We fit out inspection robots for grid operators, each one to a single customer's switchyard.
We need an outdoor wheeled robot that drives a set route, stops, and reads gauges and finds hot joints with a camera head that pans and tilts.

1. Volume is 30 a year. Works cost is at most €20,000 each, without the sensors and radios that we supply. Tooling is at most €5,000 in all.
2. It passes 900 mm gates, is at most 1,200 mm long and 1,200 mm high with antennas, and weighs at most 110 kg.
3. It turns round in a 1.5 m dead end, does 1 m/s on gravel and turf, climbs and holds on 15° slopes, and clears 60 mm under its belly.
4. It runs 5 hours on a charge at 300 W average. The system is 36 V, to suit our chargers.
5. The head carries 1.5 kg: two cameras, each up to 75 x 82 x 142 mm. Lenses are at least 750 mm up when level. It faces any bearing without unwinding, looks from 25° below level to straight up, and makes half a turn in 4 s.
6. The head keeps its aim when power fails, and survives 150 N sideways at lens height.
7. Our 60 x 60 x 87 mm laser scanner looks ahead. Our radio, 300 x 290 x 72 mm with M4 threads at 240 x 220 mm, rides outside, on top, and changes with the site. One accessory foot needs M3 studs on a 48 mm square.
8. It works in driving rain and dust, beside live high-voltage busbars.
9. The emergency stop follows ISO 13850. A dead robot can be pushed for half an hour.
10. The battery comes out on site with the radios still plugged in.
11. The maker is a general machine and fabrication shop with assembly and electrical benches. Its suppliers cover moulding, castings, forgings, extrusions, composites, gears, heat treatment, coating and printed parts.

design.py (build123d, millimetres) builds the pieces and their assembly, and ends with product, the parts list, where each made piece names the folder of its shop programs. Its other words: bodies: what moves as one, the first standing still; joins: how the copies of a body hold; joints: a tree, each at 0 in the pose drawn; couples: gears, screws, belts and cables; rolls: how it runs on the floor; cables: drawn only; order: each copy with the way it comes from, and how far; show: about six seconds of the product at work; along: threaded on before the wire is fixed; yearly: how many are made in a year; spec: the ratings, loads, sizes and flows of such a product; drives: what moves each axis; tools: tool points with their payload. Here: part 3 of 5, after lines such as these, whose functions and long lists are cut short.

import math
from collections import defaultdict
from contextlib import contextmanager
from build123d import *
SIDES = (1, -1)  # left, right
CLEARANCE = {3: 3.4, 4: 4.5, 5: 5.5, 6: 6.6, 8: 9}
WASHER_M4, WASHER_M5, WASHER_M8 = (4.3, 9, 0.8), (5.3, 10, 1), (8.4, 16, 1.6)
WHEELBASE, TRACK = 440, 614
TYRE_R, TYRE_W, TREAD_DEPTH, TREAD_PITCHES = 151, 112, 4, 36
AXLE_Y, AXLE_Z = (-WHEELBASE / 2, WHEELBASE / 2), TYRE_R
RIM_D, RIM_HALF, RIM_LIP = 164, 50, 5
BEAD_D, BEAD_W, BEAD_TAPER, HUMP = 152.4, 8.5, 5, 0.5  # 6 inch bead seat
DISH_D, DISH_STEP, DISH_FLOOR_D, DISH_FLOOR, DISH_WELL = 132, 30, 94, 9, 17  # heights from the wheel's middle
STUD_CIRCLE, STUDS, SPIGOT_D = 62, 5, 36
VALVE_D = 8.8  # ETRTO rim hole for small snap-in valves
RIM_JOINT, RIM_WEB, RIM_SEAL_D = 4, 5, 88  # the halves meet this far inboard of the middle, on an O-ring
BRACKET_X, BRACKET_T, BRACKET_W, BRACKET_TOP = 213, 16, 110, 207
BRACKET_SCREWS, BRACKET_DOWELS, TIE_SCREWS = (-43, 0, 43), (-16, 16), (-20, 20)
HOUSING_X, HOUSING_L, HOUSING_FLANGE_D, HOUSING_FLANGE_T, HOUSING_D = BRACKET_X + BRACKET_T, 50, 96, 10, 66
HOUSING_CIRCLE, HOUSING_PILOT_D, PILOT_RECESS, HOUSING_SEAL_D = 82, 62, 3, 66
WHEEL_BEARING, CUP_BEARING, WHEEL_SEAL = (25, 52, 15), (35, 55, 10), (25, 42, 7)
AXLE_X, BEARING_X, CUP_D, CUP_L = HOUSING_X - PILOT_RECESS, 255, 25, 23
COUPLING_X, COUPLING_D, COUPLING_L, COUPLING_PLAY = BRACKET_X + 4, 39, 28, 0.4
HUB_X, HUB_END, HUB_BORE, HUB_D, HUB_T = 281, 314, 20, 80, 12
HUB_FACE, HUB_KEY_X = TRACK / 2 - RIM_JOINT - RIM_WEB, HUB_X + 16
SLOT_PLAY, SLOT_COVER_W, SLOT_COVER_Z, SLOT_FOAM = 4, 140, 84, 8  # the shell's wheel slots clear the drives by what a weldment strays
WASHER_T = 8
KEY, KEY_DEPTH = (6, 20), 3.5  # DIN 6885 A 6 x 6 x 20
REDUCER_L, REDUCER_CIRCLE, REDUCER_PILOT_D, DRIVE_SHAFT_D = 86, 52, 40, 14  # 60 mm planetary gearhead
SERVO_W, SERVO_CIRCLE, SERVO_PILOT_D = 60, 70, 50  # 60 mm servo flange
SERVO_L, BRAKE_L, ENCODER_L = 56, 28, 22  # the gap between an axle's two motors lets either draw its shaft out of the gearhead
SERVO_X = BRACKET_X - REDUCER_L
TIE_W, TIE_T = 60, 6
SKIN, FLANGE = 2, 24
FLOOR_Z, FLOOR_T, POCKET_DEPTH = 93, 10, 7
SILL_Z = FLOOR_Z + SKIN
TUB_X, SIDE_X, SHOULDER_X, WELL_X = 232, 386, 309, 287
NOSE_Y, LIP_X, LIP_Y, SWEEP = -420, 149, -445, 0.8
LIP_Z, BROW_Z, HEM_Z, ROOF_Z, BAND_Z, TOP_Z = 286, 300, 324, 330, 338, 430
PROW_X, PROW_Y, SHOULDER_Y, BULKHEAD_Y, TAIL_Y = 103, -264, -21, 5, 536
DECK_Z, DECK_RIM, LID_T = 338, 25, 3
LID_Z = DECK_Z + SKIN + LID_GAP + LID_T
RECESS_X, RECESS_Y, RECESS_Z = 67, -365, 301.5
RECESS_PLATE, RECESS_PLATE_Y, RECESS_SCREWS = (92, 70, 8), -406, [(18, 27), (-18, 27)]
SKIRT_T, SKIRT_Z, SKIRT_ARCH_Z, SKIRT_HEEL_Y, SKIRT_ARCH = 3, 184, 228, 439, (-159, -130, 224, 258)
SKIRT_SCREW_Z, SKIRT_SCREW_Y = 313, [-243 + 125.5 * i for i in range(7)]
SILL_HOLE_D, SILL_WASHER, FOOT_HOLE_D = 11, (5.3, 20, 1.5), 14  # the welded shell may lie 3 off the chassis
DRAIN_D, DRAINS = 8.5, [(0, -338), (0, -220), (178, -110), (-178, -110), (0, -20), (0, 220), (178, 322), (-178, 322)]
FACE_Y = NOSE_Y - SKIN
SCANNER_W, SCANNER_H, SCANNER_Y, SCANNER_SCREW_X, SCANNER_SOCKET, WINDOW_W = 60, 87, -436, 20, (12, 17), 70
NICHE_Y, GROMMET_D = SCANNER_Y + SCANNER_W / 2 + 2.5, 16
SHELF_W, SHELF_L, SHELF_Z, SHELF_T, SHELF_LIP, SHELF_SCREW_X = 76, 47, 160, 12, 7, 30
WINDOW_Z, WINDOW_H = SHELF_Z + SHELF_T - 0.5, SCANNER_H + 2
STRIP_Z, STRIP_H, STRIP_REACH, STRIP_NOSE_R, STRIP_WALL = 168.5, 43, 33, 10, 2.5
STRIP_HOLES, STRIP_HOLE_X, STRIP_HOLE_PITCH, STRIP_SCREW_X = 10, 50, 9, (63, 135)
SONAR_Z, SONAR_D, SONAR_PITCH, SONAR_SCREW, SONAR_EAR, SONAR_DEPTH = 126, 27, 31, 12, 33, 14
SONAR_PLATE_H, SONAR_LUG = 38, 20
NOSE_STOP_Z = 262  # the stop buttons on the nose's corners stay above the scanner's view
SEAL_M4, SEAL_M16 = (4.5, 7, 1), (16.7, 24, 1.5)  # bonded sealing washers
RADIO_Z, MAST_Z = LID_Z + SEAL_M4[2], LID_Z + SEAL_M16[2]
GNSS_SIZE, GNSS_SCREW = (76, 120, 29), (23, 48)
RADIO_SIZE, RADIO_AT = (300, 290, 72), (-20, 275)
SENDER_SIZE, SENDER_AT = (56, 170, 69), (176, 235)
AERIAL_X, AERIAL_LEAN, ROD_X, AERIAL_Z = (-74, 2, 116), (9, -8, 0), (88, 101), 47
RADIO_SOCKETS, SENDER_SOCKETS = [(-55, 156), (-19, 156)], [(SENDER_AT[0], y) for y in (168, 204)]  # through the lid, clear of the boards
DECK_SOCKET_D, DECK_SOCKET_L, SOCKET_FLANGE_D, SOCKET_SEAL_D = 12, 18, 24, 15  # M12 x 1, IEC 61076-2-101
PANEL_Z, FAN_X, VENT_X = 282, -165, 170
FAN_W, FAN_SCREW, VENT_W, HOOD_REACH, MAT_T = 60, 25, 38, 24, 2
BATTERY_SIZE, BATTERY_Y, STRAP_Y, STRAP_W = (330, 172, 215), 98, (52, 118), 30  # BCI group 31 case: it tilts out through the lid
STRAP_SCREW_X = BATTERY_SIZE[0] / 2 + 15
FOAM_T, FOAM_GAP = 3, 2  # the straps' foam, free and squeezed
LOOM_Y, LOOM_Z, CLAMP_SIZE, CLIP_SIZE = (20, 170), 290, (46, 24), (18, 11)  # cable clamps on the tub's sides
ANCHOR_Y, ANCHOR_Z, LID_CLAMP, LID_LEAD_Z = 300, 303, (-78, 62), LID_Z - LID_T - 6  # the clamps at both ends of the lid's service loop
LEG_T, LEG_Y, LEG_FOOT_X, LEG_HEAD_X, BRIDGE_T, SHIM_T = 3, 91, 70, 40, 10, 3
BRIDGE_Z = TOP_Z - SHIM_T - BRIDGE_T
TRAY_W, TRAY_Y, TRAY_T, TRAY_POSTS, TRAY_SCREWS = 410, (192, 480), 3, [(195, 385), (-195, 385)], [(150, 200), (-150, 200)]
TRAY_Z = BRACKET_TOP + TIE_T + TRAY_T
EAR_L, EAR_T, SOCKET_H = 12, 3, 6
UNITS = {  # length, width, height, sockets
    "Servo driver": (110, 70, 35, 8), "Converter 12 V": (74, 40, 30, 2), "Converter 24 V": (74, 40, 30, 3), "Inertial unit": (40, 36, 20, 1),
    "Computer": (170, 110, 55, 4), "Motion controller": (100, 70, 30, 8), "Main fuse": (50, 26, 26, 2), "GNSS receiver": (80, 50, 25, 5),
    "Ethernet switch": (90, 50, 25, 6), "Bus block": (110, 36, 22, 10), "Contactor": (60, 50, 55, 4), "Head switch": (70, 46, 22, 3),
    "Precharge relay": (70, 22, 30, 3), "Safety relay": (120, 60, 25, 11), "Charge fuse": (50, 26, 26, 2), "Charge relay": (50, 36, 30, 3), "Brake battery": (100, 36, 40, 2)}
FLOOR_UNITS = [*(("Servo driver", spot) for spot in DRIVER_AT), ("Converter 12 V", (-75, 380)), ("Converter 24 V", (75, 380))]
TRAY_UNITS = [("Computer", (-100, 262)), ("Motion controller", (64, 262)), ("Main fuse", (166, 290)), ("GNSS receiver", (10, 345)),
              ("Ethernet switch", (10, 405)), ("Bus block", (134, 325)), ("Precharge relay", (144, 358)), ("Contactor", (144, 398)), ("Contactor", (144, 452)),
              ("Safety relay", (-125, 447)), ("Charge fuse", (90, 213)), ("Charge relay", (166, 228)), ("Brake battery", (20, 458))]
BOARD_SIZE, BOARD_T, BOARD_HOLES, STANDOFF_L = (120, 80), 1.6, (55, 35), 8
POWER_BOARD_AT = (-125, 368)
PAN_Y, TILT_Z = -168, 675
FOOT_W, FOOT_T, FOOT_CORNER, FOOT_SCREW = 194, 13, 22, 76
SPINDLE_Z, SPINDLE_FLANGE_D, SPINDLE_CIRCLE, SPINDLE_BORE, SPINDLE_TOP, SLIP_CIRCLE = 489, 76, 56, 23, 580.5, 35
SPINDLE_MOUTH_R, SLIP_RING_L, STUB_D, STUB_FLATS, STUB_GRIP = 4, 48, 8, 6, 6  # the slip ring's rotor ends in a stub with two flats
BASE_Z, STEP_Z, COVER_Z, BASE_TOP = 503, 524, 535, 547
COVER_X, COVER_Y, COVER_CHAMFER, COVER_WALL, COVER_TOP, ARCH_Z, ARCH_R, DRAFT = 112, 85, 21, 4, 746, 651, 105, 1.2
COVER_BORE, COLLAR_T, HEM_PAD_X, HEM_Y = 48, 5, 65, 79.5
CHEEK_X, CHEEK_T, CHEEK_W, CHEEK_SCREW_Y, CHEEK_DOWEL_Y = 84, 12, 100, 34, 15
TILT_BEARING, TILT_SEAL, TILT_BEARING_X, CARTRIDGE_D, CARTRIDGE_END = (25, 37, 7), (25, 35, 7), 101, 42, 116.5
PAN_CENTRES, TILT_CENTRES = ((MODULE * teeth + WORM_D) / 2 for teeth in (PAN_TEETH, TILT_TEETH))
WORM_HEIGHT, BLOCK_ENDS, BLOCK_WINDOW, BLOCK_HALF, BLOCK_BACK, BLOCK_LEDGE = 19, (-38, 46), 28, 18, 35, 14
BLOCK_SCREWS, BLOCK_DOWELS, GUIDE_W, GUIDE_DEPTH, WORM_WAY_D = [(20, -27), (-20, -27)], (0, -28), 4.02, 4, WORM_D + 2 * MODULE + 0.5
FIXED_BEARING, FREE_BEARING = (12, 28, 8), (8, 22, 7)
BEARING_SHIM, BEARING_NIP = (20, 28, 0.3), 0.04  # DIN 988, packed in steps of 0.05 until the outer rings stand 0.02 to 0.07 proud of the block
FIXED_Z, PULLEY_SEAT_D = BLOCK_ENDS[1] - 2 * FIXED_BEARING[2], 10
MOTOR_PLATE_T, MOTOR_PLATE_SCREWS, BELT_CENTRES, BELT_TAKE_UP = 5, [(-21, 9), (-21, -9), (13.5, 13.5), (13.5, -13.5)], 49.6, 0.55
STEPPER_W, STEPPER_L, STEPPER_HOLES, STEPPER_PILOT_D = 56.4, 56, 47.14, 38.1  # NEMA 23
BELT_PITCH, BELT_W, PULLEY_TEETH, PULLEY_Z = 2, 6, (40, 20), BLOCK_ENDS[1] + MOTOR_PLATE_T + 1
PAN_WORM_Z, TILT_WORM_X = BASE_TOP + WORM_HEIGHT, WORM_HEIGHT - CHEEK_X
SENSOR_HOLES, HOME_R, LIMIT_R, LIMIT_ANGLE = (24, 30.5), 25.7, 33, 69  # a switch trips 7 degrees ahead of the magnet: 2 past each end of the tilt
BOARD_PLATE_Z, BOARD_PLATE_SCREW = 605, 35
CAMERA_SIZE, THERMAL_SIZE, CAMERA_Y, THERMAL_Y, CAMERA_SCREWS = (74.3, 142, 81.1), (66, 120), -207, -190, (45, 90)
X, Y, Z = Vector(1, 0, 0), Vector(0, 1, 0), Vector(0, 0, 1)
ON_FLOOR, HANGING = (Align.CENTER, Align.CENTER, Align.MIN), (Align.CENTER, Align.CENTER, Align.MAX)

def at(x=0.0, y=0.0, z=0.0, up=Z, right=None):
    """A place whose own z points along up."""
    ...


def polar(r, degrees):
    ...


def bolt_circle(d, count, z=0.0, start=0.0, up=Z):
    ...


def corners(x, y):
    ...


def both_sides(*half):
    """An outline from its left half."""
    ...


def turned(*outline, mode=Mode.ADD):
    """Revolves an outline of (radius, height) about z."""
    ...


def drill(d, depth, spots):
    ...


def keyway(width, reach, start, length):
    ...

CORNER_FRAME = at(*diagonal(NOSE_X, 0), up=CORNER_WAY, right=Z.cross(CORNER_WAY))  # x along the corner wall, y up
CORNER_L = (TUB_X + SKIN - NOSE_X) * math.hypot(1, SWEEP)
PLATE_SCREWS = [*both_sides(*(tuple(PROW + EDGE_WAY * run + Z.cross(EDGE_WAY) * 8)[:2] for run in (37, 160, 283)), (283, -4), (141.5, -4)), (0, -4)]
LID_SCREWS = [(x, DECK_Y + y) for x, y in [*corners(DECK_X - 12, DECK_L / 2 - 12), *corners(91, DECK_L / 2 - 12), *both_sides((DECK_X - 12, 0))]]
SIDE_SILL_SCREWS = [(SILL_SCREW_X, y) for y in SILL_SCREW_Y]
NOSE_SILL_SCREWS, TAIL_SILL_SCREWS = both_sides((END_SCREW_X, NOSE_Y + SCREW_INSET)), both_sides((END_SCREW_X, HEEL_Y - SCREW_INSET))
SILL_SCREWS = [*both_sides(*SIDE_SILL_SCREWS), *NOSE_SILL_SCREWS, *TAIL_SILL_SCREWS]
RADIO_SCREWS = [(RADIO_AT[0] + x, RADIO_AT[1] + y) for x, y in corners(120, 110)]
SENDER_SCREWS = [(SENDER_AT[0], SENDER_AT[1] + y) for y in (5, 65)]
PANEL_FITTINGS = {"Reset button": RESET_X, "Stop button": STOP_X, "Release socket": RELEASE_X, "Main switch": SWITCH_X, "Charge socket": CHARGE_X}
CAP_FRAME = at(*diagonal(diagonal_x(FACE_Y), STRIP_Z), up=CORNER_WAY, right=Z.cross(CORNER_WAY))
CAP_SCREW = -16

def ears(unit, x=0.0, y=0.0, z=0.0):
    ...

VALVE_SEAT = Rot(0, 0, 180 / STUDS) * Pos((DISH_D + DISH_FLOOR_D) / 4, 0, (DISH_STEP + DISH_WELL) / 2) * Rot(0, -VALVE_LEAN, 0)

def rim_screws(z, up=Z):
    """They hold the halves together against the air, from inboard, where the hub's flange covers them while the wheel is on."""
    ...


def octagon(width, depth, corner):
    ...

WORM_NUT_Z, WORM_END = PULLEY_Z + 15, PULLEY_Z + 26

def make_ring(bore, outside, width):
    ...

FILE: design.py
# Bought units of the running gear
def make_tyre():
    """Turf tread: five staggered rows of blocks, and ribs over the shoulders. The beads stretch onto their seats."""
    bead, lip, half, crown = 0.978 * BEAD_D / 2, RIM_HALF - RIM_LIP, TYRE_W / 2, TYRE_R - TREAD_DEPTH
    with BuildPart() as blocks:
        for z, r, lean, shift in ((0, TYRE_R, 0, 0), (18.5, TYRE_R - 2.3, 14, 0.5), (-18.5, TYRE_R - 2.3, -14, 0.5), (36, TYRE_R - 9, 28, 0), (-36, TYRE_R - 9, -28, 0)):
            with BuildSketch(Plane(Rot(0, 0, shift * 360 / TREAD_PITCHES) * Pos(r, 0, z) * Rot(0, 90 - lean, 0))):
                Polygon((-9, 0), (-5.5, -10.5), (5.5, -10.5), (9, 0), (5.5, 10.5), (-5.5, 10.5), align=None)
            extrude(amount=-TREAD_DEPTH - 3)
        with Locations(*(Rot(0, 0, turn * 90 / TREAD_PITCHES) * Pos(TYRE_R - 21, 0, side * 50.5) * Rot(0, 90 - side * 56, 0) for side in SIDES for turn in SIDES)):
            Box(15, 8, 6, align=HANGING)
    with BuildPart() as part:
        with BuildSketch(Plane.XZ):
            with BuildLine():
                for wall in (0, 5):
                    ThreePointArc((crown - 13 - 0.8 * wall, 42 - 0.6 * wall), (crown - wall, 0), (crown - 13 - 0.8 * wall, 0.6 * wall - 42))
                    for side in SIDES:
                        ThreePointArc((crown - 13 - 0.8 * wall, side * (42 - 0.6 * wall)), (107, side * (half - wall)), (RIM_D / 2 + 0.5, side * (lip - 1.6 * wall)))
                for side in SIDES:
                    Polyline((RIM_D / 2 + 0.5, side * lip), (bead, side * lip), (bead, side * (lip - 8)), (RIM_D / 2 + 0.5, side * (lip - 8)))
            make_face()
            with Locations(*((r, side * z) for r, z in ((121, 53), (88, 49.7)) for side in SIDES)):  # moulded rings on the sidewalls
                Circle(0.8)
        revolve(axis=Axis.Z)
        with PolarLocations(0, TREAD_PITCHES):
            add(blocks.part)
    return part.part


def make_valve():
    with BuildPart() as part:
        turned((0, -8), (6, -8), (6, -4), (VALVE_D / 2 + 0.4, -4), (VALVE_D / 2 + 0.4, 0.4), (5.5, 0.4), (4.5, 10), (4.5, 22), (3.5, 23), (0, 23))
    return part.part


def motor_outline(width, holes):
    """A square frame whose corners are cut back for the flange screws."""
    with BuildSketch() as outline:
        Rectangle(width, width)
        with Locations(*corners(holes + 5, holes + 5)):
            RectangleRounded(20, 20, 5, mode=Mode.SUBTRACT)
    return outline.sketch


SERVO_HOLE = polar(SERVO_CIRCLE / 2, 45)[0]
SERVO_SOCKETS = (15.5 - SERVO_L, -SERVO_L - 11.5, -SERVO_L - BRAKE_L - 9.5)  # motor, brake, encoder


def servo_section(start, length, room, socket):
    extrude(Pos(0, 0, -start) * motor_outline(SERVO_W, SERVO_HOLE), -length)
    drill(room, length - 3, [at(z=-start - 1.5)])
    with Locations(at(0, SERVO_W / 2, socket, Y)):
        Box(14, 14, 8, align=ON_FLOOR)


def make_servo_stator():
    with BuildPart() as part:
        with BuildSketch():
            RectangleRounded(SERVO_W, SERVO_W, 4)
        extrude(amount=-8)
        Cylinder(SERVO_PILOT_D / 2, 3, align=ON_FLOOR)
        servo_section(0, SERVO_L, 31, SERVO_SOCKETS[0])
        drill(DRIVE_SHAFT_D + 0.1, SERVO_L + 3, [at(z=3)])
        drill(CLEARANCE[5], 8, bolt_circle(SERVO_CIRCLE, 4, start=45))
    return part.part


def make_servo_brake():
    with BuildPart() as part:
        servo_section(SERVO_L, BRAKE_L, 46, SERVO_SOCKETS[1])
        drill(DRIVE_SHAFT_D + 0.1, BRAKE_L, [at(z=-SERVO_L)])
    return part.part


def make_servo_encoder():
    with BuildPart() as part:
        servo_section(SERVO_L + BRAKE_L, ENCODER_L, 40, SERVO_SOCKETS[2])
        drill(DRIVE_SHAFT_D + 0.1, 3, [at(z=-SERVO_L - BRAKE_L)])
    return part.part


def make_servo_rotor():
    """Shaft with the magnets, the brake disc and the encoder disc."""
    with BuildPart() as part:
        with Locations((0, 0, 30)):
            Cylinder(DRIVE_SHAFT_D / 2, 30 + SERVO_L + BRAKE_L + 12, align=HANGING)
        for start, length, d in ((2, SERVO_L - 4, 30), (SERVO_L + 10, 5, 44), (SERVO_L + BRAKE_L + 8, 1, 36)):
            with Locations((0, 0, -start)):
                Cylinder(d / 2, length, align=HANGING)
        with Locations((0, 0, 8)):
            Box(DRIVE_SHAFT_D / 2 + 2, 4.98, 20, align=(Align.MIN, Align.CENTER, Align.MIN))
    return part.part


def make_reducer_case():
    with BuildPart() as part:
        Cylinder(SERVO_W / 2, REDUCER_L, align=HANGING)
        Cylinder(REDUCER_PILOT_D / 2, 3, align=ON_FLOOR)
        with BuildSketch(Plane.XY.offset(-REDUCER_L)):
            RectangleRounded(SERVO_W, SERVO_W, 4)
        extrude(amount=24)
        drill(17.1, 20, [at(z=3)])
        drill(45, 40, [at(z=-14)])
        drill(26.1, REDUCER_L - 20, [at(z=-REDUCER_L, up=-Z)])
        drill(SERVO_PILOT_D + 0.04, 3.5, [at(z=-REDUCER_L, up=-Z)])
        drill(5, 11, bolt_circle(REDUCER_CIRCLE, 4) + bolt_circle(SERVO_CIRCLE, 4, -REDUCER_L, 45, -Z))
    return part.part


def make_reducer_output():
    with BuildPart() as part:
        turned((0, -40), (22, -40), (22, -14.2), (8.5, -14.2), (8.5, 4), (DRIVE_SHAFT_D / 2, 4), (DRIVE_SHAFT_D / 2, 34.5), (DRIVE_SHAFT_D / 2 - 0.5, 35), (0, 35))
        with Locations((0, 0, 10)):
            Box(DRIVE_SHAFT_D / 2 + 2, 4.98, 20, align=(Align.MIN, Align.CENTER, Align.MIN))
    return part.part


def make_reducer_input():
    shaft = 30.5 - REDUCER_L
    with BuildPart() as part:
        turned((DRIVE_SHAFT_D / 2, 4 - REDUCER_L), (13, 4 - REDUCER_L), (13, -53.8), (16, -53.8), (16, -50), (6, -50), (6, -40.5), (0, -40.5), (0, shaft), (DRIVE_SHAFT_D / 2, shaft))
        keyway(5, DRIVE_SHAFT_D / 2 + 2.3, -REDUCER_L, 30)
    return part.part


# Bought electrics
def socket_row(unit):
    length, _, _, count = UNITS[unit]
    pitch = min(22, (length - 14) / max(count - 1, 1))
    return [pitch * (i - (count - 1) / 2) for i in range(count)]

def make_unit(unit):
    length, width, height, _ = UNITS[unit]
    with BuildPart() as part:
        with BuildSketch():
            RectangleRounded(length, width, 3)
        extrude(amount=height)
        with BuildSketch():
            RectangleRounded(length + 2 * EAR_L, min(width - 8, 30), 3)
        extrude(amount=EAR_T)
        if width > 60:
            with Locations(*((0, side * y, height) for side in SIDES for y in range(14, width // 2 - 3, 7))):
                Box(length, 3.5, 6, align=HANGING, mode=Mode.SUBTRACT)
        with Locations(*((x, 0, height) for x in socket_row(unit))):
            Box(9, 12, SOCKET_H, align=ON_FLOOR)
        drill(CLEARANCE[4], EAR_T, ears(unit, z=EAR_T))
    return part.part


BATTERY_POSTS = [(x, 62) for x in (130, 70, 10)]  # plus, minus, charge


def make_battery():
    with BuildPart() as part:
        with BuildSketch():
            RectangleRounded(*BATTERY_SIZE[:2], 10)
        extrude(amount=BATTERY_SIZE[2])
        chamfer(part.edges().group_by(Axis.Z)[-1], 2)
        with Locations(*((x, y, BATTERY_SIZE[2]) for x, y in BATTERY_POSTS)):
            Cylinder(9, SOCKET_H, align=ON_FLOOR)
        with Locations(*((side * 120, 0, BATTERY_SIZE[2]) for side in SIDES)):  # lifting grips
            Box(24, 60, 20, align=HANGING, mode=Mode.SUBTRACT)
    return part.part


FITTING_L = 36


def make_panel_fitting(*front):
    with BuildPart() as part:
        turned((0, -FITTING_L), (10, -FITTING_L), (10, -14), (11, -14), (11, 0), *front)
    return part.part


def make_stop_button():
    return make_panel_fitting((15, 0), (15, 9), (9, 9), (9, 15), (20, 15), (20, 22), (14, 27), (0, 29))


def make_reset_button():
    return make_panel_fitting((14.5, 0), (14.5, 9), (11.5, 9), (11.5, 7.5), (0, 7.5))


def make_release_socket():
    """With its cap on"""
    return make_panel_fitting((14.5, 0), (14.5, 3), (12, 3), (12, 14), (10, 16), (0, 16))


def make_main_switch():
    with BuildPart() as part:
        add(make_panel_fitting((17, 0), (17, 5), (13, 7), (13, 12), (0, 12)))
        with Locations((0, 0, 12)):
            Box(7, 26, 12, align=ON_FLOOR)
    return part.part


def make_charge_socket():
    return make_panel_fitting((15, 0), (15, 3), (13, 3), (13, 14), (11, 16), (0, 16))


def make_filter_mat():
    with BuildPart() as part:
        Box(FAN_W, FAN_W, MAT_T, align=HANGING)
        drill(CLEARANCE[4], MAT_T, [at(x, y) for x, y in corners(FAN_SCREW, FAN_SCREW)])
    return part.part


def make_filter():
    with BuildPart() as part:
        with BuildSketch():
            RectangleRounded(FAN_W, FAN_W, 4)
        extrude(amount=-12)
        with GridLocations(8, 8, 5, 5):
            Box(6, 6, 12, align=HANGING, mode=Mode.SUBTRACT)
        drill(4, 10, [at(x, y) for x, y in corners(FAN_SCREW, FAN_SCREW)])
    return part.part


def make_fan(depth=25, blades=7):
    with BuildPart() as part:
        with BuildSketch():
            RectangleRounded(FAN_W, FAN_W, 4)
            Circle(28, mode=Mode.SUBTRACT)
        extrude(amount=-depth)
        with Locations((0, 0, -depth)):
            Cylinder(12, depth - 4, align=ON_FLOOR)
            Box(58, 3, 2, align=ON_FLOOR)
            Box(3, 58, 2, align=ON_FLOOR)
        with Locations(*(Rot(0, 0, 360 * i / blades) * Pos(19, 0, -depth / 2) * Rot(50, 0, 0) for i in range(blades))):
            Box(16, depth / 2, 1)
        drill(4, 10, [at(x, y) for x, y in corners(FAN_SCREW, FAN_SCREW)])
    return part.part


SCANNER_SOCKETS = [at(x, SCANNER_W / 2, z, Y) for x, z in both_sides(SCANNER_SOCKET)]


def make_scanner():
    half = SCANNER_W / 2
    with BuildPart() as part:
        with BuildSketch():
            RectangleRounded(SCANNER_W, SCANNER_W, 4.2)
        extrude(amount=34)
        chamfer(part.edges().group_by(Axis.Z)[-1], 2)
        with Locations((0, 0, 34)):
            Cone(25, 23, 34, align=ON_FLOOR)
        with Locations((0, half - 6, 30)):
            Box(34, 12, 40, align=ON_FLOOR)
        with BuildSketch(Plane.XY.offset(68)):
            add(octagon(SCANNER_W, SCANNER_W, 9))
        extrude(amount=SCANNER_H - 71)
        with BuildSketch(Plane.XY.offset(SCANNER_H - 3)):
            RectangleRounded(40, 40, 5)
        extrude(amount=3)
        with Locations(*SCANNER_SOCKETS):
            Cylinder(6, SOCKET_H, align=ON_FLOOR)
        drill(3, 6, [at(side * SCANNER_SCREW_X, -SCANNER_SCREW_X, 0, -Z) for side in SIDES])
    return part.part


def make_sonar():
    with BuildPart() as part:
        Box(58, 32, SONAR_DEPTH, align=HANGING)
        with Locations(*both_sides((SONAR_PITCH / 2, 0))):
            Cylinder(SONAR_D / 2, 6, align=ON_FLOOR)
        with Locations(*both_sides((SONAR_PITCH / 2, 0, -SONAR_DEPTH))):
            Box(9, 12, SOCKET_H, align=HANGING)
        drill(12, 1, [at(x, y, 6) for x, y in both_sides((SONAR_PITCH / 2, 0))])
        drill(3, 8, [at(0, side * SONAR_SCREW) for side in SIDES])
    return part.part


def make_gnss_antenna():
    width, length, height = GNSS_SIZE
    with BuildPart() as part:
        with BuildSketch():
            RectangleRounded(width, length, 20)
        extrude(amount=height)
        fillet(part.edges().group_by(Axis.Z)[-1], 10)
        fillet(part.edges().group_by(Axis.Z)[0], 5)
        with BuildSketch(Plane.XY.offset(6)):  # seam of radome and base
            RectangleRounded(width + 2, length + 2, 20)
            RectangleRounded(width - 1.2, length - 1.2, 19.4, mode=Mode.SUBTRACT)
        extrude(amount=0.6, mode=Mode.SUBTRACT)
        with Locations(*corners(*GNSS_SCREW)):
            Cylinder(2.5, 4, align=HANGING)
        drill(15.88, 18, [at(up=-Z)])
        drill(7, 4, [at(x, y, height) for x, y in corners(*GNSS_SCREW)])
        drill(3, 14, [at(x, y, height) for x, y in corners(*GNSS_SCREW)])
    return part.part


WHIP_BASE_H, WHIP_H = 173, 700


def make_whip_base():
    coils = [point for z in range(98, 148, 5) for point in ((8.5, z), (10.5, z + 2.5))]
    with BuildPart() as part:
        turned((0, -14), (8, -14), (8, 0), (13, 0), (13, 5), (10, 5), (10, 26), (13, 26), (13, 90), *coils, (10, 150), (4, WHIP_BASE_H), (0, WHIP_BASE_H))
    return part.part


def make_whip_rod():
    with BuildPart() as part:
        turned((0, WHIP_BASE_H), (1.8, WHIP_BASE_H), (1.8, 360), (4, 363), (4, 369), (5.5, 370), (5.5, 409), (4, 410), (4, 416), (1.4, 419), (1.4, WHIP_H - 12), (2.2, WHIP_H - 11),
               (2.2, WHIP_H - 1), (0, WHIP_H))
    return part.part


AERIAL_SOCKETS = [at(x - RADIO_AT[0], RADIO_SIZE[1] / 2, AERIAL_Z, Y) for x in AERIAL_X + ROD_X]


RADIO_PORTS, SENDER_PORTS = ([at(x - middle[0], y - middle[1]) for x, y in row] for row, middle in ((RADIO_SOCKETS, RADIO_AT), (SENDER_SOCKETS, SENDER_AT)))


def deck_sockets(spots):
    """Threaded barrels that pass the lid. A nut draws each flange down on it, and so squeezes the O-ring in its groove by a quarter"""
    groove = Pos(0, 0, LID_Z - RADIO_Z) * make_ring(SOCKET_SEAL_D - 1, SOCKET_SEAL_D + 5.4, 1.5)
    with Locations(*spots):
        Cylinder(SOCKET_FLANGE_D / 2, RADIO_Z - LID_Z, align=HANGING)
        Cylinder(DECK_SOCKET_D / 2, DECK_SOCKET_L, align=HANGING)
        add(groove, mode=Mode.SUBTRACT)


def make_radio():
    length, width, height = RADIO_SIZE
    with BuildPart() as part:
        with BuildSketch():
            RectangleRounded(length, width, 8)
        extrude(amount=height)
        fillet(part.edges().group_by(Axis.Z)[-1], 6)
        with Locations(*((x, 0, height) for x in range(-100, 101, 40))):
            Box(4, width - 50, 1, align=HANGING, mode=Mode.SUBTRACT)
        deck_sockets(RADIO_PORTS)
        drill(6.35, 8, AERIAL_SOCKETS)  # SMA, 1/4-36
        drill(4, 10, [at(x - RADIO_AT[0], y - RADIO_AT[1], 0, -Z) for x, y in RADIO_SCREWS])
    return part.part


def make_aerial(root_d, tip_d, length):
    with BuildPart() as part:
        turned((0, -8), (root_d / 2, -8), (root_d / 2, 40), (tip_d / 2 + 0.5, 0.6 * length), (tip_d / 2, length - 1), (tip_d / 2 - 1, length), (0, length))
        with Locations(at(up=-Y)):
            Cylinder(4.5, 10, align=ON_FLOOR)
            Cylinder(6.35 / 2, 16, align=ON_FLOOR)
    return part.part


LINK_SOCKET = (18, 4)


def make_sender():
    width, length, height = SENDER_SIZE
    with BuildPart() as part:
        Box(width, length, height, align=ON_FLOOR)
        fillet(part.edges().filter_by(Axis.Y).group_by(Axis.Z)[-1], 9)
        with BuildSketch(Plane.XZ):
            RectangleRounded(width + 20, 2 * height + 20, 10)
            RectangleRounded(width - 5, 2 * height - 5, 7, mode=Mode.SUBTRACT)
        band = extrude(amount=2, both=True, mode=Mode.PRIVATE)
        with Locations((0, -62), (0, -22), (0, 50)):
            add(band, mode=Mode.SUBTRACT)
        deck_sockets(SENDER_PORTS)
        drill(6.35, 8, [at(*LINK_SOCKET, height)])
        drill(4, 10, [at(0, y - SENDER_AT[1], 0, -Z) for _, y in SENDER_SCREWS])
    return part.part


def make_link_antennas():
    """Two conical radomes on jointed stalks."""
    hinge = 14
    with BuildPart() as part:
        turned((0, -6), (6.35 / 2, -6), (6.35 / 2, 0), (6, 0), (6, hinge), (0, hinge))
        with Locations((0, 0, hinge)):
            Cylinder(9, 16, rotation=(90, 0, 0))
            for lean, reach in ((-36, 46), (80, 88)):
                with Locations(Rot(0, lean, 0)):
                    Cylinder(5, reach, align=ON_FLOOR)
        for x, z, lean, r in ((-24, 36, -18, 22), (94, 16, 0, 28)):
            with Locations(Pos(x, 0, z) * Rot(0, lean, 0)):
                Cone(4, r, 24, align=ON_FLOOR)
                with Locations((0, 0, 24)):
                    Cone(r, r - 3, 6, align=ON_FLOOR)
    return part.part


def make_game_pad():
    with BuildPart() as part:
        with BuildSketch():
            SlotOverall(130, 60)
        extrude(amount=40)
        fillet(part.edges().group_by(Axis.Z)[-1], 12)
        for side in SIDES:
            with Locations(at(side * 44, 0, 25, Vector(side * 0.45, 1, 0).normalized())):
                Cone(24, 22, 55, align=ON_FLOOR)
                with Locations((0, 0, 53)):
                    Sphere(22.5)
                for z, r in ((38, 23), (46, 22.7), (57, 22.5), (64, 20)):  # ribs of the grip
                    with Locations((0, 0, z)):
                        Torus(r, 1.6, mode=Mode.SUBTRACT)
            with Locations((side * 22, 10, 38), (side * 44, -6, 38)):
                Cylinder(6, 12, align=ON_FLOOR)
                with Locations((0, 0, 12)):
                    Cylinder(10, 6, align=ON_FLOOR)
    return part.part


# Bought units of the pan-tilt unit and the head
STEPPER_CAP, STEPPER_SOCKET = 20, (12, STEPPER_W / 2, -STEPPER_L - 10)


def make_stepper_stator():
    with BuildPart() as part:
        with BuildSketch():
            RectangleRounded(STEPPER_W, STEPPER_W, 4)
        extrude(amount=-5)
        extrude(motor_outline(STEPPER_W, STEPPER_HOLES / 2), -STEPPER_L - STEPPER_CAP)
        Cylinder(STEPPER_PILOT_D / 2, 1.6, align=ON_FLOOR)
        with Locations(*(at(*point, Y) for point in both_sides(STEPPER_SOCKET))):
            Box(10, 8, 4, align=ON_FLOOR)
        drill(6.45, STEPPER_L + 14, [at(z=1.6)])
        drill(29, STEPPER_L - 16, [at(z=-8)])
        drill(4 + 2 * BELT_TAKE_UP, 5, [at(x, y) for x, y in corners(STEPPER_HOLES / 2, STEPPER_HOLES / 2)])
    return part.part


def make_stepper_rotor():
    with BuildPart() as part:
        turned((0, -STEPPER_L - 10), (3.175, -STEPPER_L - 10), (3.175, 8.2 - STEPPER_L), (14.2, 8.2 - STEPPER_L), (14.2, -8.2), (3.175, -8.2), (3.175, 21), (0, 21))
    return part.part


PULLEY_R = [teeth * BELT_PITCH / math.tau - 0.25 for teeth in PULLEY_TEETH]
PULLEY_BORE, PULLEY_HUB, PULLEY_SCREW_Z = (PULLEY_SEAT_D, 6.35), (11, 8), 12


def make_pulley(which):
    """0 on the worm, 1 on the motor."""
    r, hub = PULLEY_R[which], PULLEY_HUB[which]
    with BuildPart() as part:
        turned((0, 0), (r + 2, 0), (r + 2, 1), (0, 1))
        turned((0, 8), (r + 2, 8), (r + 2, 9), (hub, 9), (hub, 15), (0, 15))
        with BuildSketch(Plane.XY.offset(1)):
            Circle(r)
            with PolarLocations(r, PULLEY_TEETH[which]):
                Rectangle(1.5, 1, mode=Mode.SUBTRACT)
        extrude(amount=7)
        if which == 0:
            Cylinder(8, PULLEY_Z - BLOCK_ENDS[1], align=HANGING)
        drill(PULLEY_BORE[which], 25, [at(z=15)])
        drill(3, hub, [at(0, hub, PULLEY_SCREW_Z, Y)])
    return part.part


def make_belt():
    lean = math.degrees(math.asin((PULLEY_R[0] - PULLEY_R[1]) / BELT_CENTRES))
    with BuildPart() as part:
        with BuildSketch():
            for back, mode in ((0.9, Mode.ADD), (0, Mode.SUBTRACT)):
                with BuildLine():
                    large = CenterArc((0, 0), PULLEY_R[0] + back, 180 - lean, 180 + 2 * lean)
                    small = CenterArc((0, BELT_CENTRES), PULLEY_R[1] + back, lean, 180 - 2 * lean)
                    Line(large @ 1, small @ 0)
                    Line(small @ 1, large @ 0)
                make_face(mode=mode)
        extrude(amount=BELT_W)
    return part.part


def make_slip_ring_stator():
    with BuildPart() as part:
        turned((0, -2.5), (22, -2.5), (22, 0), (11, 0), (11, SLIP_RING_L - 8), (4.05, SLIP_RING_L - 8), (4.05, SLIP_RING_L - 12), (6.05, SLIP_RING_L - 12), (6.05, 4), (0, 4))
        drill(CLEARANCE[3], 2.5, bolt_circle(SLIP_CIRCLE, 3))
    return part.part


def make_slip_ring_rotor():
    """The cable guide turns it with the housing."""
    stub = STUB_D / 2
    with BuildPart() as part:
        turned((0, 4.05), (6, 4.05), (6, SLIP_RING_L - 12.05), (stub, SLIP_RING_L - 12.05), (stub, SLIP_RING_L), (0, SLIP_RING_L))
        with Locations(*both_sides((STUB_FLATS / 2 + stub, 0, SLIP_RING_L))):
            Box(STUB_D, STUB_D, STUB_GRIP + 1, align=HANGING, mode=Mode.SUBTRACT)
    return part.part


def make_hall_switch():
    with BuildPart() as part:
        Box(34, 8, 6, align=(Align.MIN, Align.CENTER, Align.MIN))
        drill(3.2, 6, [at(x, 0, 6) for x in SENSOR_HOLES])
    return part.part


PLUG_L = 42


def make_head_plug():
    with BuildPart() as part:
        turned((0, -5), (6, -5), (6, 0), (9, 0), (9, 4), (7.5, 4), (7.5, 7), (9.5, 7), (9.5, 20), (8, 20), (8, 34), (6.5, PLUG_L), (0, PLUG_L))
    return part.part


def make_camera(width, length, lens_d, lens_l):
    """The origin is under the front of the lens."""
    height = CAMERA_SIZE[2]
    with BuildPart() as part:
        with Locations((0, lens_l, 0)):
            Box(width, length - lens_l, height, align=(Align.CENTER, Align.MIN, Align.MIN))
        chamfer(part.edges().filter_by(Axis.Y), 5)
        with Locations(at(0, 0, height / 2, Y)):
            Cylinder(lens_d / 2, lens_l, align=ON_FLOOR)
        with Locations(at(0, length, height / 2, Y)):
            Box(16, 14, SOCKET_H, align=ON_FLOOR)
        drill(lens_d - 8, 2, [at(0, 0, height / 2, -Y)])
        drill(4, 8, [at(0, y, 0, -Z) for y in CAMERA_SCREWS])
    return part.part


# Where each copy goes, in the order of assembly. Screws into metal are set with a medium thread locker, which also seals those that pass the skin
places, bodies, joins, benches = defaultdict(list), defaultdict(list, chassis=[]), [], [[]]


def put(piece, *spots, body="chassis"):
    names = [f"{piece}-{len(places[piece]) + i + 1}" for i in range(len(spots))]
    places[piece] += spots
    bodies[body] += names
    return names


def way_of(spot, local=Z):
    return Vector((spot * Pos(local)).position - spot.position)


def step(names, way=None, travel=60, **more):
    benches[-1].append({"put": names, **({"from": [round(v, 4) for v in way], "travel": travel} if way else {}), **more})
    return names


def fit(piece, *spots, way=None, travel=60, body="chassis", join=None):
    """Copies that come along their own z, unless a way is given; join: (copy, kind)."""
    names, batches = put(piece, *spots, body=body), defaultdict(list)
    for name, spot in zip(names, spots):
        batches[tuple(round(v, 4) + 0.0 for v in (way or way_of(spot)))].append(name)
    for direction, batch in batches.items():
        step(batch, direction, travel)
    joins.extend([name, *join] for name in names if join)
    return names


def start(piece, spot, body="chassis"):
    return step(put(piece, spot, body=body))[0]


@contextmanager
def aside(name, way, travel=100, **more):
    """What is fitted inside is built on a bench of its own and then put in as one."""
    benches.append([])
    yield
    steps = benches.pop()
    benches[-1].append({"group": name, "steps": steps})
    step([f"@{name}"], way, travel, **more)


def bearing(name, spot, way, outer_body, inner_body, shaft=None, seat=None):
    inner, outer = put(f"{name} inner ring", spot, body=inner_body) + put(f"{name} outer ring", spot, body=outer_body)
    step([inner, outer], way)
    joins.extend([ring, other, "press"] for ring, other in ((inner, shaft), (outer, seat)) if other)
    return inner, outer


def clinched(piece, spot, d, nuts, body="chassis"):
    name = start(piece, spot, body)
    fit(f"Clinch nut M{d}", *nuts, travel=8, body=body, join=(name, "press"))
    return name


def on_side(frame, side, turned_over=0.0):
    """A frame of the left side on either side. A flat piece of that thickness is turned over; other frames keep facing outward."""
    if side > 0:
        return frame
    origin, right, up = (Vector(-v.X, v.Y, v.Z) for v in (frame.position, way_of(frame, X), way_of(frame)))
    return at(*origin, -up, right) * Pos(0, 0, -turned_over) if turned_over else at(*origin, up, -right)


def screwed_unit(unit, x, y, z, screw, body="chassis"):
    fit(unit, at(x, y, z), body=body, travel=120)
    fit(screw, *ears(unit, x, y, z + EAR_T), body=body)


HOME = Location()
WHEELS = [(f"{end} {hand}", side, at(0, y, AXLE_Z, X * side, Z)) for end, y in zip(("front", "rear"), AXLE_Y) for hand, side in zip(("left", "right"), SIDES)]
floor = start("Floor", at(z=FLOOR_Z))
fit("Drain valve", *(at(x, y, FLOOR_Z - FLOOR_T, -Z) for x, y in DRAINS), travel=12, join=(floor, "snap"))
for name, side, axle in WHEELS:
    wheel, rotor, out = f"{name} wheel", f"{name} rotor", X * side
    bracket, motor = axle * Pos(0, 0, BRACKET_X), axle * Pos(0, 0, SERVO_X) * Rot(0, 0, 90 + 90 * side)
    foot = [(side * (BRACKET_X + BRACKET_T / 2), axle.position.Y + y) for y in BRACKET_DOWELS + BRACKET_SCREWS]
    fit("Dowel 3x16", *(at(x, y, FLOOR_Z - 9) for x, y in foot[:2]), join=(floor, "press"))
    with aside(f"{name} drive", Z, 160):
        start("Drive bracket", bracket)
        step(put("Reducer case", bracket) + put("Reducer output", bracket, body=wheel) + put("Reducer input", bracket, body=rotor), -out)
        fit("Cap screw M5x16", *(bracket * spot for spot in bolt_circle(REDUCER_CIRCLE, 4, BRACKET_T - PILOT_RECESS - 5.5)))
        step(put("Servo rotor", axle * Pos(0, 0, SERVO_X), body=rotor) + put("Servo stator", motor) + put("Servo brake", motor) + put("Servo encoder", motor), -out)
        fit("Cap screw M5x16", *(motor * spot for spot in bolt_circle(SERVO_CIRCLE, 4, -8, 45, -Z)), travel=130)
    fit("Button screw M8x25", *(at(x, y, FLOOR_Z - FLOOR_T, -Z) for x, y in foot[2:]))
for y in AXLE_Y:
    fit("Cross tie", at(0, y, BRACKET_TOP))
    fit("Cap screw M6x16", *(at(side * (BRACKET_X + BRACKET_T / 2), y + way, BRACKET_TOP + TIE_T) for side in SIDES for way in TIE_SCREWS))
screwed_unit("Inertial unit", 0, AXLE_Y[0], BRACKET_TOP + TIE_T, "Cap screw M4x10")
for unit, (x, y) in FLOOR_UNITS:
    screwed_unit(unit, x, y, FLOOR_Z, "Cap screw M4x10")
with aside("bridge", Z, 350):
    start("Bridge top", at(0, PAN_Y, BRIDGE_Z))
    for side in SIDES:
        fit("Bridge leg", at(0, PAN_Y, FLOOR_Z, Z, X * side), way=-Z)
    fit("Cap screw M5x12", *(at(x, PAN_Y + y, BRIDGE_Z - LEG_T, -Z) for x, y in corners(LEG_HEAD_X, LEG_Y - 14)))
fit("Cap screw M5x12", *(at(x, PAN_Y + y, FLOOR_Z + LEG_T) for x, y in corners(LEG_FOOT_X, LEG_Y + 16)))
fit("Bridge shim", *(at(side * FOOT_SCREW, PAN_Y, BRIDGE_Z + BRIDGE_T) for side in SIDES))
fit("Battery", at(0, BATTERY_Y, FLOOR_Z - POCKET_DEPTH), travel=360)
for i, y in enumerate(STRAP_Y, 1):
    with aside(f"strap {i}", Z, 350):
        strap = start("Battery strap", at(0, y, FLOOR_Z))
        fit("Strap pad", at(0, y, FLOOR_Z - POCKET_DEPTH + BATTERY_SIZE[2] + FOAM_GAP), way=-Z, join=(strap, "glue"))
fit("Cap screw M5x12", *(at(side * STRAP_SCREW_X, y, FLOOR_Z + SKIN) for side in SIDES for y in STRAP_Y))
fit("Tray spacer", *(at(x, y, FLOOR_Z) for x, y in TRAY_POSTS))

SONARS = [at(0, NOSE_Y, SONAR_Z, -Y), *(on_side(CORNER_FRAME * Pos(CORNER_L / 2, SONAR_Z), side) for side in SIDES)]
NOSE_STOPS = [on_side(CORNER_FRAME * Pos(CORNER_L / 2, NOSE_STOP_Z, SKIN), side) for side in SIDES]
with aside("shell", Z, 360):
    with aside("tail wall", None):
        tail = clinched("Tail wall", HOME, 5, [at(x, y, SILL_Z) for x, y in TAIL_SILL_SCREWS])
    tubs, shoulders, corner_walls = [], [], []
    for hand, side in zip(("Left", "Right"), SIDES):
        with aside(f"{hand.lower()} tub side", X * side):
            tubs.append(clinched(f"{hand} tub side", HOME, 5, [at(side * x, y, SILL_Z) for x, y in SIDE_SILL_SCREWS]))
            fit("Clinch nut M4", *(at(side * (SIDE_X - SKIN), y, SKIRT_SCREW_Z, -X * side) for y in SKIRT_SCREW_Y), travel=8, join=(tubs[-1], "press"))
        shoulders += fit(f"{hand} shoulder", HOME, way=X * side, travel=150)
    with aside("deck frame", Z, 120):
        deck = clinched("Deck frame", at(z=DECK_Z), 4, [at(x, y, DECK_Z, -Z) for x, y in LID_SCREWS])
    with aside("nose wall", -Y):
        nose = clinched("Nose wall", HOME, 5, [at(x, y, SILL_Z) for x, y in NOSE_SILL_SCREWS])
        fit("Clinch nut M3", *(at(side * SONAR_EAR, NOSE_Y, SONAR_Z, Y) for side in SIDES), travel=8, join=(nose, "press"))
        niche, = fit("Scanner niche", at(0, NOSE_Y, WINDOW_Z + WINDOW_H / 2, Y), join=(nose, "weld"))  # TIG
    with aside("top frame", Z, 120):
        top = clinched("Top frame", HOME, 4, [at(x, y, TOP_Z, -Z) for x, y in PLATE_SCREWS])
    with aside("cowl", -Y):
        cowl = start("Cowl", HOME)
        recess, = fit("Recess", HOME, way=Y, travel=120)
        recess_sides = fit("Recess side", *(on_side(at(RECESS_X, up=X), side, SKIN) for side in SIDES), way=Y, travel=120)
    for side, sonar in zip(SIDES, SONARS[1:]):
        with aside(f"corner wall {side + 2}", way_of(sonar), 60):
            corner_walls.append(clinched("Corner wall", on_side(CORNER_FRAME, side, SKIN), 3, [sonar * at(0, way * SONAR_LUG, 0, -Z) for way in SIDES]))
    cheeks = fit("Left cheek", HOME) + fit("Right cheek", HOME)
    seams = [(tail, deck), (top, deck), (top, cowl), (cowl, recess), (cowl, nose), *((wall, other) for wall in recess_sides for other in (recess, cowl))]
    for tub, shoulder, corner, cheek in zip(tubs, shoulders, corner_walls, cheeks):
        seams += [(tub, tail), (tub, shoulder), (tub, corner), (shoulder, tail), (shoulder, deck), (shoulder, top), (shoulder, cheek), (shoulder, corner), (corner, nose), (corner, cowl), (corner, cheek),
                  (cheek, cowl), (cheek, top)]
    joins += [[a, b, "weld"] for a, b in seams]  # TIG, unbroken and watertight

    for tub, side in zip(tubs, SIDES):
        fit("Cable clamp", *(at(side * TUB_X, y, LOOM_Z, -X * side) for y in LOOM_Y), join=(tub, "glue"))
    fit("Cable clamp", at(-TUB_X, ANCHOR_Y, ANCHOR_Z, X), join=(tubs[1], "glue"))
    fit("Grommet", *(at(x, NICHE_Y, SHELF_Z + SHELF_T + z, Y) for x, z in both_sides(SCANNER_SOCKET)), travel=12, join=(niche, "snap"))
    fit("Recess plate", at(0, RECESS_PLATE_Y, RECESS_Z + SKIN), travel=140)
    fit("Bonded seal M4", *(at(x, RECESS_PLATE_Y + y, RECESS_Z, -Z) for x, y in RECESS_SCREWS))
    fit("Cap screw M4x10", *(at(x, RECESS_PLATE_Y + y, RECESS_Z - SEAL_M4[2], -Z) for x, y in RECESS_SCREWS))
    for sonar, plate in zip(SONARS, ("Middle sonar plate", "Corner sonar plate", "Corner sonar plate")):
        step(put("Sonar", sonar), path=[[round(v, 2) for v in way_of(sonar) * -60], [0, 0, -100]])
        fit(plate, sonar * Pos(0, 0, SKIN))
        fit("Countersunk screw M3x10", *(sonar * Pos(0, side * SONAR_SCREW, 2 * SKIN) for side in SIDES))
    fit("Cap screw M3x6", *(SONARS[0] * Pos(side * SONAR_EAR, 0, 2 * SKIN) for side in SIDES), *(sonar * Pos(0, side * SONAR_LUG, 2 * SKIN) for sonar in SONARS[1:] for side in SIDES))
    with aside("scanner", -Y):
        start("Scanner shelf", at(0, FACE_Y, SHELF_Z))
        fit("Laser scanner", at(0, SCANNER_Y, SHELF_Z + SHELF_T))
        fit("Cap screw M3x16", *(at(side * SCANNER_SCREW_X, SCANNER_Y - SCANNER_SCREW_X, SHELF_Z, -Z) for side in SIDES))
    fit("Cap screw M4x10", *(at(side * SHELF_SCREW_X, NOSE_Y, SHELF_Z + 5, Y) for side in SIDES))
    for hand, side in zip(("Left", "Right"), SIDES):
        fit(f"{hand} nose strip", HOME, way=-Y)
        fit("Tapping screw", *(at(side * x, NOSE_Y, STRIP_Z, Y) for x in STRIP_SCREW_X))
        fit("Strip cap", on_side(CAP_FRAME, side, SKIN), way=way_of(on_side(CAP_FRAME, side)))
        fit("Washer M4", on_side(CAP_FRAME * Pos(CAP_SCREW, 0, SKIN), side))
        fit("Tapping screw", on_side(CAP_FRAME * Pos(CAP_SCREW, 0, SKIN + WASHER_M4[2]), side))
    for piece, x in PANEL_FITTINGS.items():
        fit(piece, at(x, TAIL_Y + SKIN, PANEL_Z, Y))
        fit("Panel nut", at(x, TAIL_Y, PANEL_Z, -Y))
    fit("Stop button", *NOSE_STOPS)
    fit("Panel nut", *(stop * at(0, 0, -SKIN, -Z) for stop in NOSE_STOPS))
    for piece, x in (("Fan", FAN_X), ("Inlet filter", VENT_X)):
        fit("Filter mat", at(x, TAIL_Y, PANEL_Z, Y), way=-Y)
        fit(piece, at(x, TAIL_Y - MAT_T, PANEL_Z, Y), way=-Y)
        fit("Vent hood", at(x, TAIL_Y + SKIN, PANEL_Z, Y, -X))
        fit("Button screw M4x12", *(at(x + a, TAIL_Y + 2 * SKIN, PANEL_Z + b, Y) for a, b in corners(FAN_SCREW, FAN_SCREW)))
# The sills, the brackets' feet and the sonars are bedded on a sealant that does not set
fit("Sill washer", *(at(x, y, FLOOR_Z - FLOOR_T, -Z) for x, y in SILL_SCREWS))
fit("Button screw M5x16", *(at(x, y, FLOOR_Z - FLOOR_T - SILL_WASHER[2], -Z) for x, y in SILL_SCREWS))

POWER_BOARD = at(*POWER_BOARD_AT, TRAY_Z - TRAY_T + STANDOFF_L)
with aside("tray", Z, 240):
    tray = start("Tray", at(z=TRAY_Z))
    fit("Clinch nut M4", *(spot * Rot(180, 0, 0) for unit, (x, y) in TRAY_UNITS for spot in ears(unit, x, y, TRAY_Z - TRAY_T)), travel=8, join=(tray, "press"))
    fit("Standoff", *(POWER_BOARD * Pos(x, y, -STANDOFF_L) for x, y in corners(*BOARD_HOLES)), way=-Z, join=(tray, "press"))
    fit("Power board", POWER_BOARD)
    fit("Cap screw M3x6", *(POWER_BOARD * Pos(x, y, BOARD_T) for x, y in corners(*BOARD_HOLES)))
    for unit, (x, y) in TRAY_UNITS:
        screwed_unit(unit, x, y, TRAY_Z, "Cap screw M4x10")
fit("Cap screw M5x12", *(at(x, y, TRAY_Z) for x, y in TRAY_POSTS + TRAY_SCREWS))

for name, side, axle in WHEELS:
    wheel, out, middle = f"{name} wheel", X * side, axle * Pos(0, 0, TRACK / 2)
    housing = axle * Pos(0, 0, HOUSING_X)
    fit("Coupling hub", axle * Pos(0, 0, COUPLING_X), body=wheel)
    fit("Coupling disc", axle * Pos(0, 0, COUPLING_X), body=wheel)
    with aside(f"{name} bearing unit", out):  # it comes off from outside, and bares the gearhead's screws
        case = start("Bearing housing", housing)
        with aside(f"{name} axle", -out, 110):
            shaft = start("Axle", axle * Pos(0, 0, AXLE_X), wheel)
            bearing("Cup bearing", axle * Pos(0, 0, AXLE_X), -out, "chassis", wheel, shaft, case)
            bearing("Wheel bearing", axle * Pos(0, 0, BEARING_X), out, "chassis", wheel, shaft, case)
        fit("Wheel seal", housing * Pos(0, 0, HOUSING_L - WHEEL_SEAL[2]), join=(case, "press"))
        fit("Housing O-ring", housing * Pos(0, 0, 0.75), way=-out)
    fit("Slot gasket", axle * Pos(0, 0, (TUB_X + SKIN + HOUSING_X + HOUSING_FLANGE_T - SLOT_FOAM) / 2), travel=100)
    fit("Slot cover", housing * Pos(0, 0, HOUSING_FLANGE_T), travel=100)
    fit("Cap screw M6x25", *(housing * spot for spot in bolt_circle(HOUSING_CIRCLE, 4, HOUSING_FLANGE_T + SKIN, 45)))
    fit("Key 6x6x20", axle * at(HUB_BORE / 2 - KEY_DEPTH, 0, HUB_KEY_X, X, Z), travel=12, body=wheel)
    fit("Hub", axle * Pos(0, 0, HUB_X), body=wheel)
    with aside(f"{name} tyre", out, 160):
        start("Inner rim", middle * Rot(180, 0, 0), wheel)
        fit("Rim O-ring", middle * Pos(0, 0, -RIM_JOINT - 0.75), body=wheel)
        fit("Tyre", middle, travel=130, body=wheel)
        with aside(f"{name} outer rim", out, 130):
            rim = start("Outer rim", middle, wheel)
            fit("Tyre valve", middle * VALVE_SEAT, way=-way_of(middle * VALVE_SEAT), travel=28, body=wheel, join=(rim, "snap"))
        fit("Countersunk screw M5x12", *(middle * spot for spot in rim_screws(-RIM_JOINT - RIM_WEB, -Z)), body=wheel)
    fit("Black screw M8x30", *(middle * spot for spot in bolt_circle(STUD_CIRCLE, STUDS, DISH_FLOOR)), body=wheel)
    fit("End washer", axle * Pos(0, 0, HUB_END), body=wheel)
    fit("Countersunk screw M8x25", axle * Pos(0, 0, HUB_END + WASHER_T), body=wheel)
for side in SIDES:
    fit("Skirt", on_side(at(SIDE_X, up=X), side, SKIRT_T), way=X * side)
    fit("Button screw M4x8", *(at(side * (SIDE_X + SKIRT_T), y, SKIRT_SCREW_Z, X * side) for y in SKIRT_SCREW_Y))

PAN, TILT = at(0, PAN_Y), at(0, PAN_Y, TILT_Z)
TILT_AXIS, BASE, SPINDLE = TILT * at(up=X), PAN * Pos(0, 0, BASE_TOP), PAN * Pos(0, 0, SPINDLE_Z)

WORMS = {"tilt": at(TILT_WORM_X, PAN_Y, TILT_Z - TILT_CENTRES, X, Y), "pan": at(PAN_CENTRES, PAN_Y, PAN_WORM_Z, Z, Y)}
STEPPERS = {axis: frame * at(up=X) * Pos(0, BELT_CENTRES, BLOCK_ENDS[1]) * Rot(0, 0, -90 * (axis == "tilt")) for axis, frame in WORMS.items()}
RIGHT_CHEEK = TILT_AXIS * Pos(0, 0, -CHEEK_X)
BOARD_PLATE = at(0, PAN_Y - CHEEK_W / 2, BOARD_PLATE_Z, -Y)
PAN_TILT_BOARD = BOARD_PLATE * Pos(0, 0, STANDOFF_L)


def worm_drive(axis, seat, **way_in):
    """The mesh is packed with a synthetic worm gear grease, and set by hand before the motor goes on."""
    line, worm, rotor, motor = WORMS[axis] * at(up=X), f"{axis} worm", f"{axis} rotor", STEPPERS[axis]
    fit("Dowel 4x12", *(WORMS[axis] * Pos(0, y, GUIDE_DEPTH - 12.5 - WORM_HEIGHT) for y in BLOCK_DOWELS), travel=12, body="pan", join=(seat, "press"))
    with aside(f"{axis} drive", **way_in):
        start("Worm block", WORMS[axis], "pan")
        with aside(worm, Y, 110):
            shaft = start("Worm", line, worm)
            fit("Bearing shim", line * Pos(0, 0, FIXED_Z - BEARING_SHIM[2]), body="pan")  # chosen from the measured seat and rings, so that the motor plate nips the pair
            for z in (FIXED_Z, FIXED_Z + FIXED_BEARING[2]):  # a matched pair, back to back: the pulley's nut preloads it, and the worm has no end float
                bearing("Fixed bearing", line * Pos(0, 0, z), Y, "pan", worm)
        bearing("Free bearing", line * Pos(0, 0, BLOCK_ENDS[0]), -Y, "pan", worm, shaft)
        fit("Motor plate", line * Pos(0, 0, BLOCK_ENDS[1]), body="pan")
        fit("Countersunk screw M4x10", *(line * Pos(x, y, BLOCK_ENDS[1] + MOTOR_PLATE_T) for x, y in MOTOR_PLATE_SCREWS), body="pan")
    fit("Washer M5", *(WORMS[axis] * Pos(x, y, BLOCK_LEDGE - WORM_HEIGHT) for x, y in BLOCK_SCREWS), body="pan")
    fit("Cap screw M5x25", *(WORMS[axis] * Pos(x, y, BLOCK_LEDGE + WASHER_M5[2] - WORM_HEIGHT) for x, y in BLOCK_SCREWS), body="pan")
    step(put("Stepper stator", motor, body="pan") + put("Stepper rotor", motor, body=rotor), -Y, 100)
    fit("Cap screw M4x10", *(motor * at(x, y, -5, -Z) for x, y in corners(STEPPER_HOLES / 2, STEPPER_HOLES / 2)), travel=90, body="pan")
    for which, (piece, body) in enumerate((("Worm pulley", worm), ("Motor pulley", rotor))):
        pulley = line * Pos(0, which * BELT_CENTRES, PULLEY_Z) * Rot(0, 0, 90)
        fit(piece, pulley, body=body)
        fit("Set screw M3x4", pulley * at(0, PULLEY_BORE[which] / 2 + 4, PULLEY_SCREW_Z, Y), body=body)
    fit("Nylon insert nut", line * Pos(0, 0, WORM_NUT_Z), body=worm)
    step(put("Belt", line * Pos(0, 0, PULLEY_Z + 1.5), body="pan"), in_place="wound")  # an endless belt, eased over the flanges with the motor slack


def hall_switch(spot):
    fit("Hall switch", spot, body="pan")
    fit("Cap screw M3x10", *(spot * Pos(x, 0, 6) for x in SENSOR_HOLES), body="pan")


def cheek_with_bearing(side):
    face = TILT * at(side * CHEEK_X, up=X * side)
    plate = start("Tilt cheek", TILT_AXIS * Pos(0, 0, side * (CHEEK_X + CHEEK_T / 2) - CHEEK_T / 2), "pan")
    cartridge, = fit("Bearing cartridge", face, way=-X * side, body="pan", join=(plate, "press"))
    bearing("Tilt bearing", face * Pos(0, 0, TILT_BEARING_X - CHEEK_X), -X * side, "pan", "tilt", "Tilt shaft-1", cartridge)
    fit("Foam collar", face * Pos(0, 0, COVER_X - (COVER_WALL + COLLAR_T) / 2 - CHEEK_X), body="pan", join=(cartridge, "press"))
    return plate, cartridge
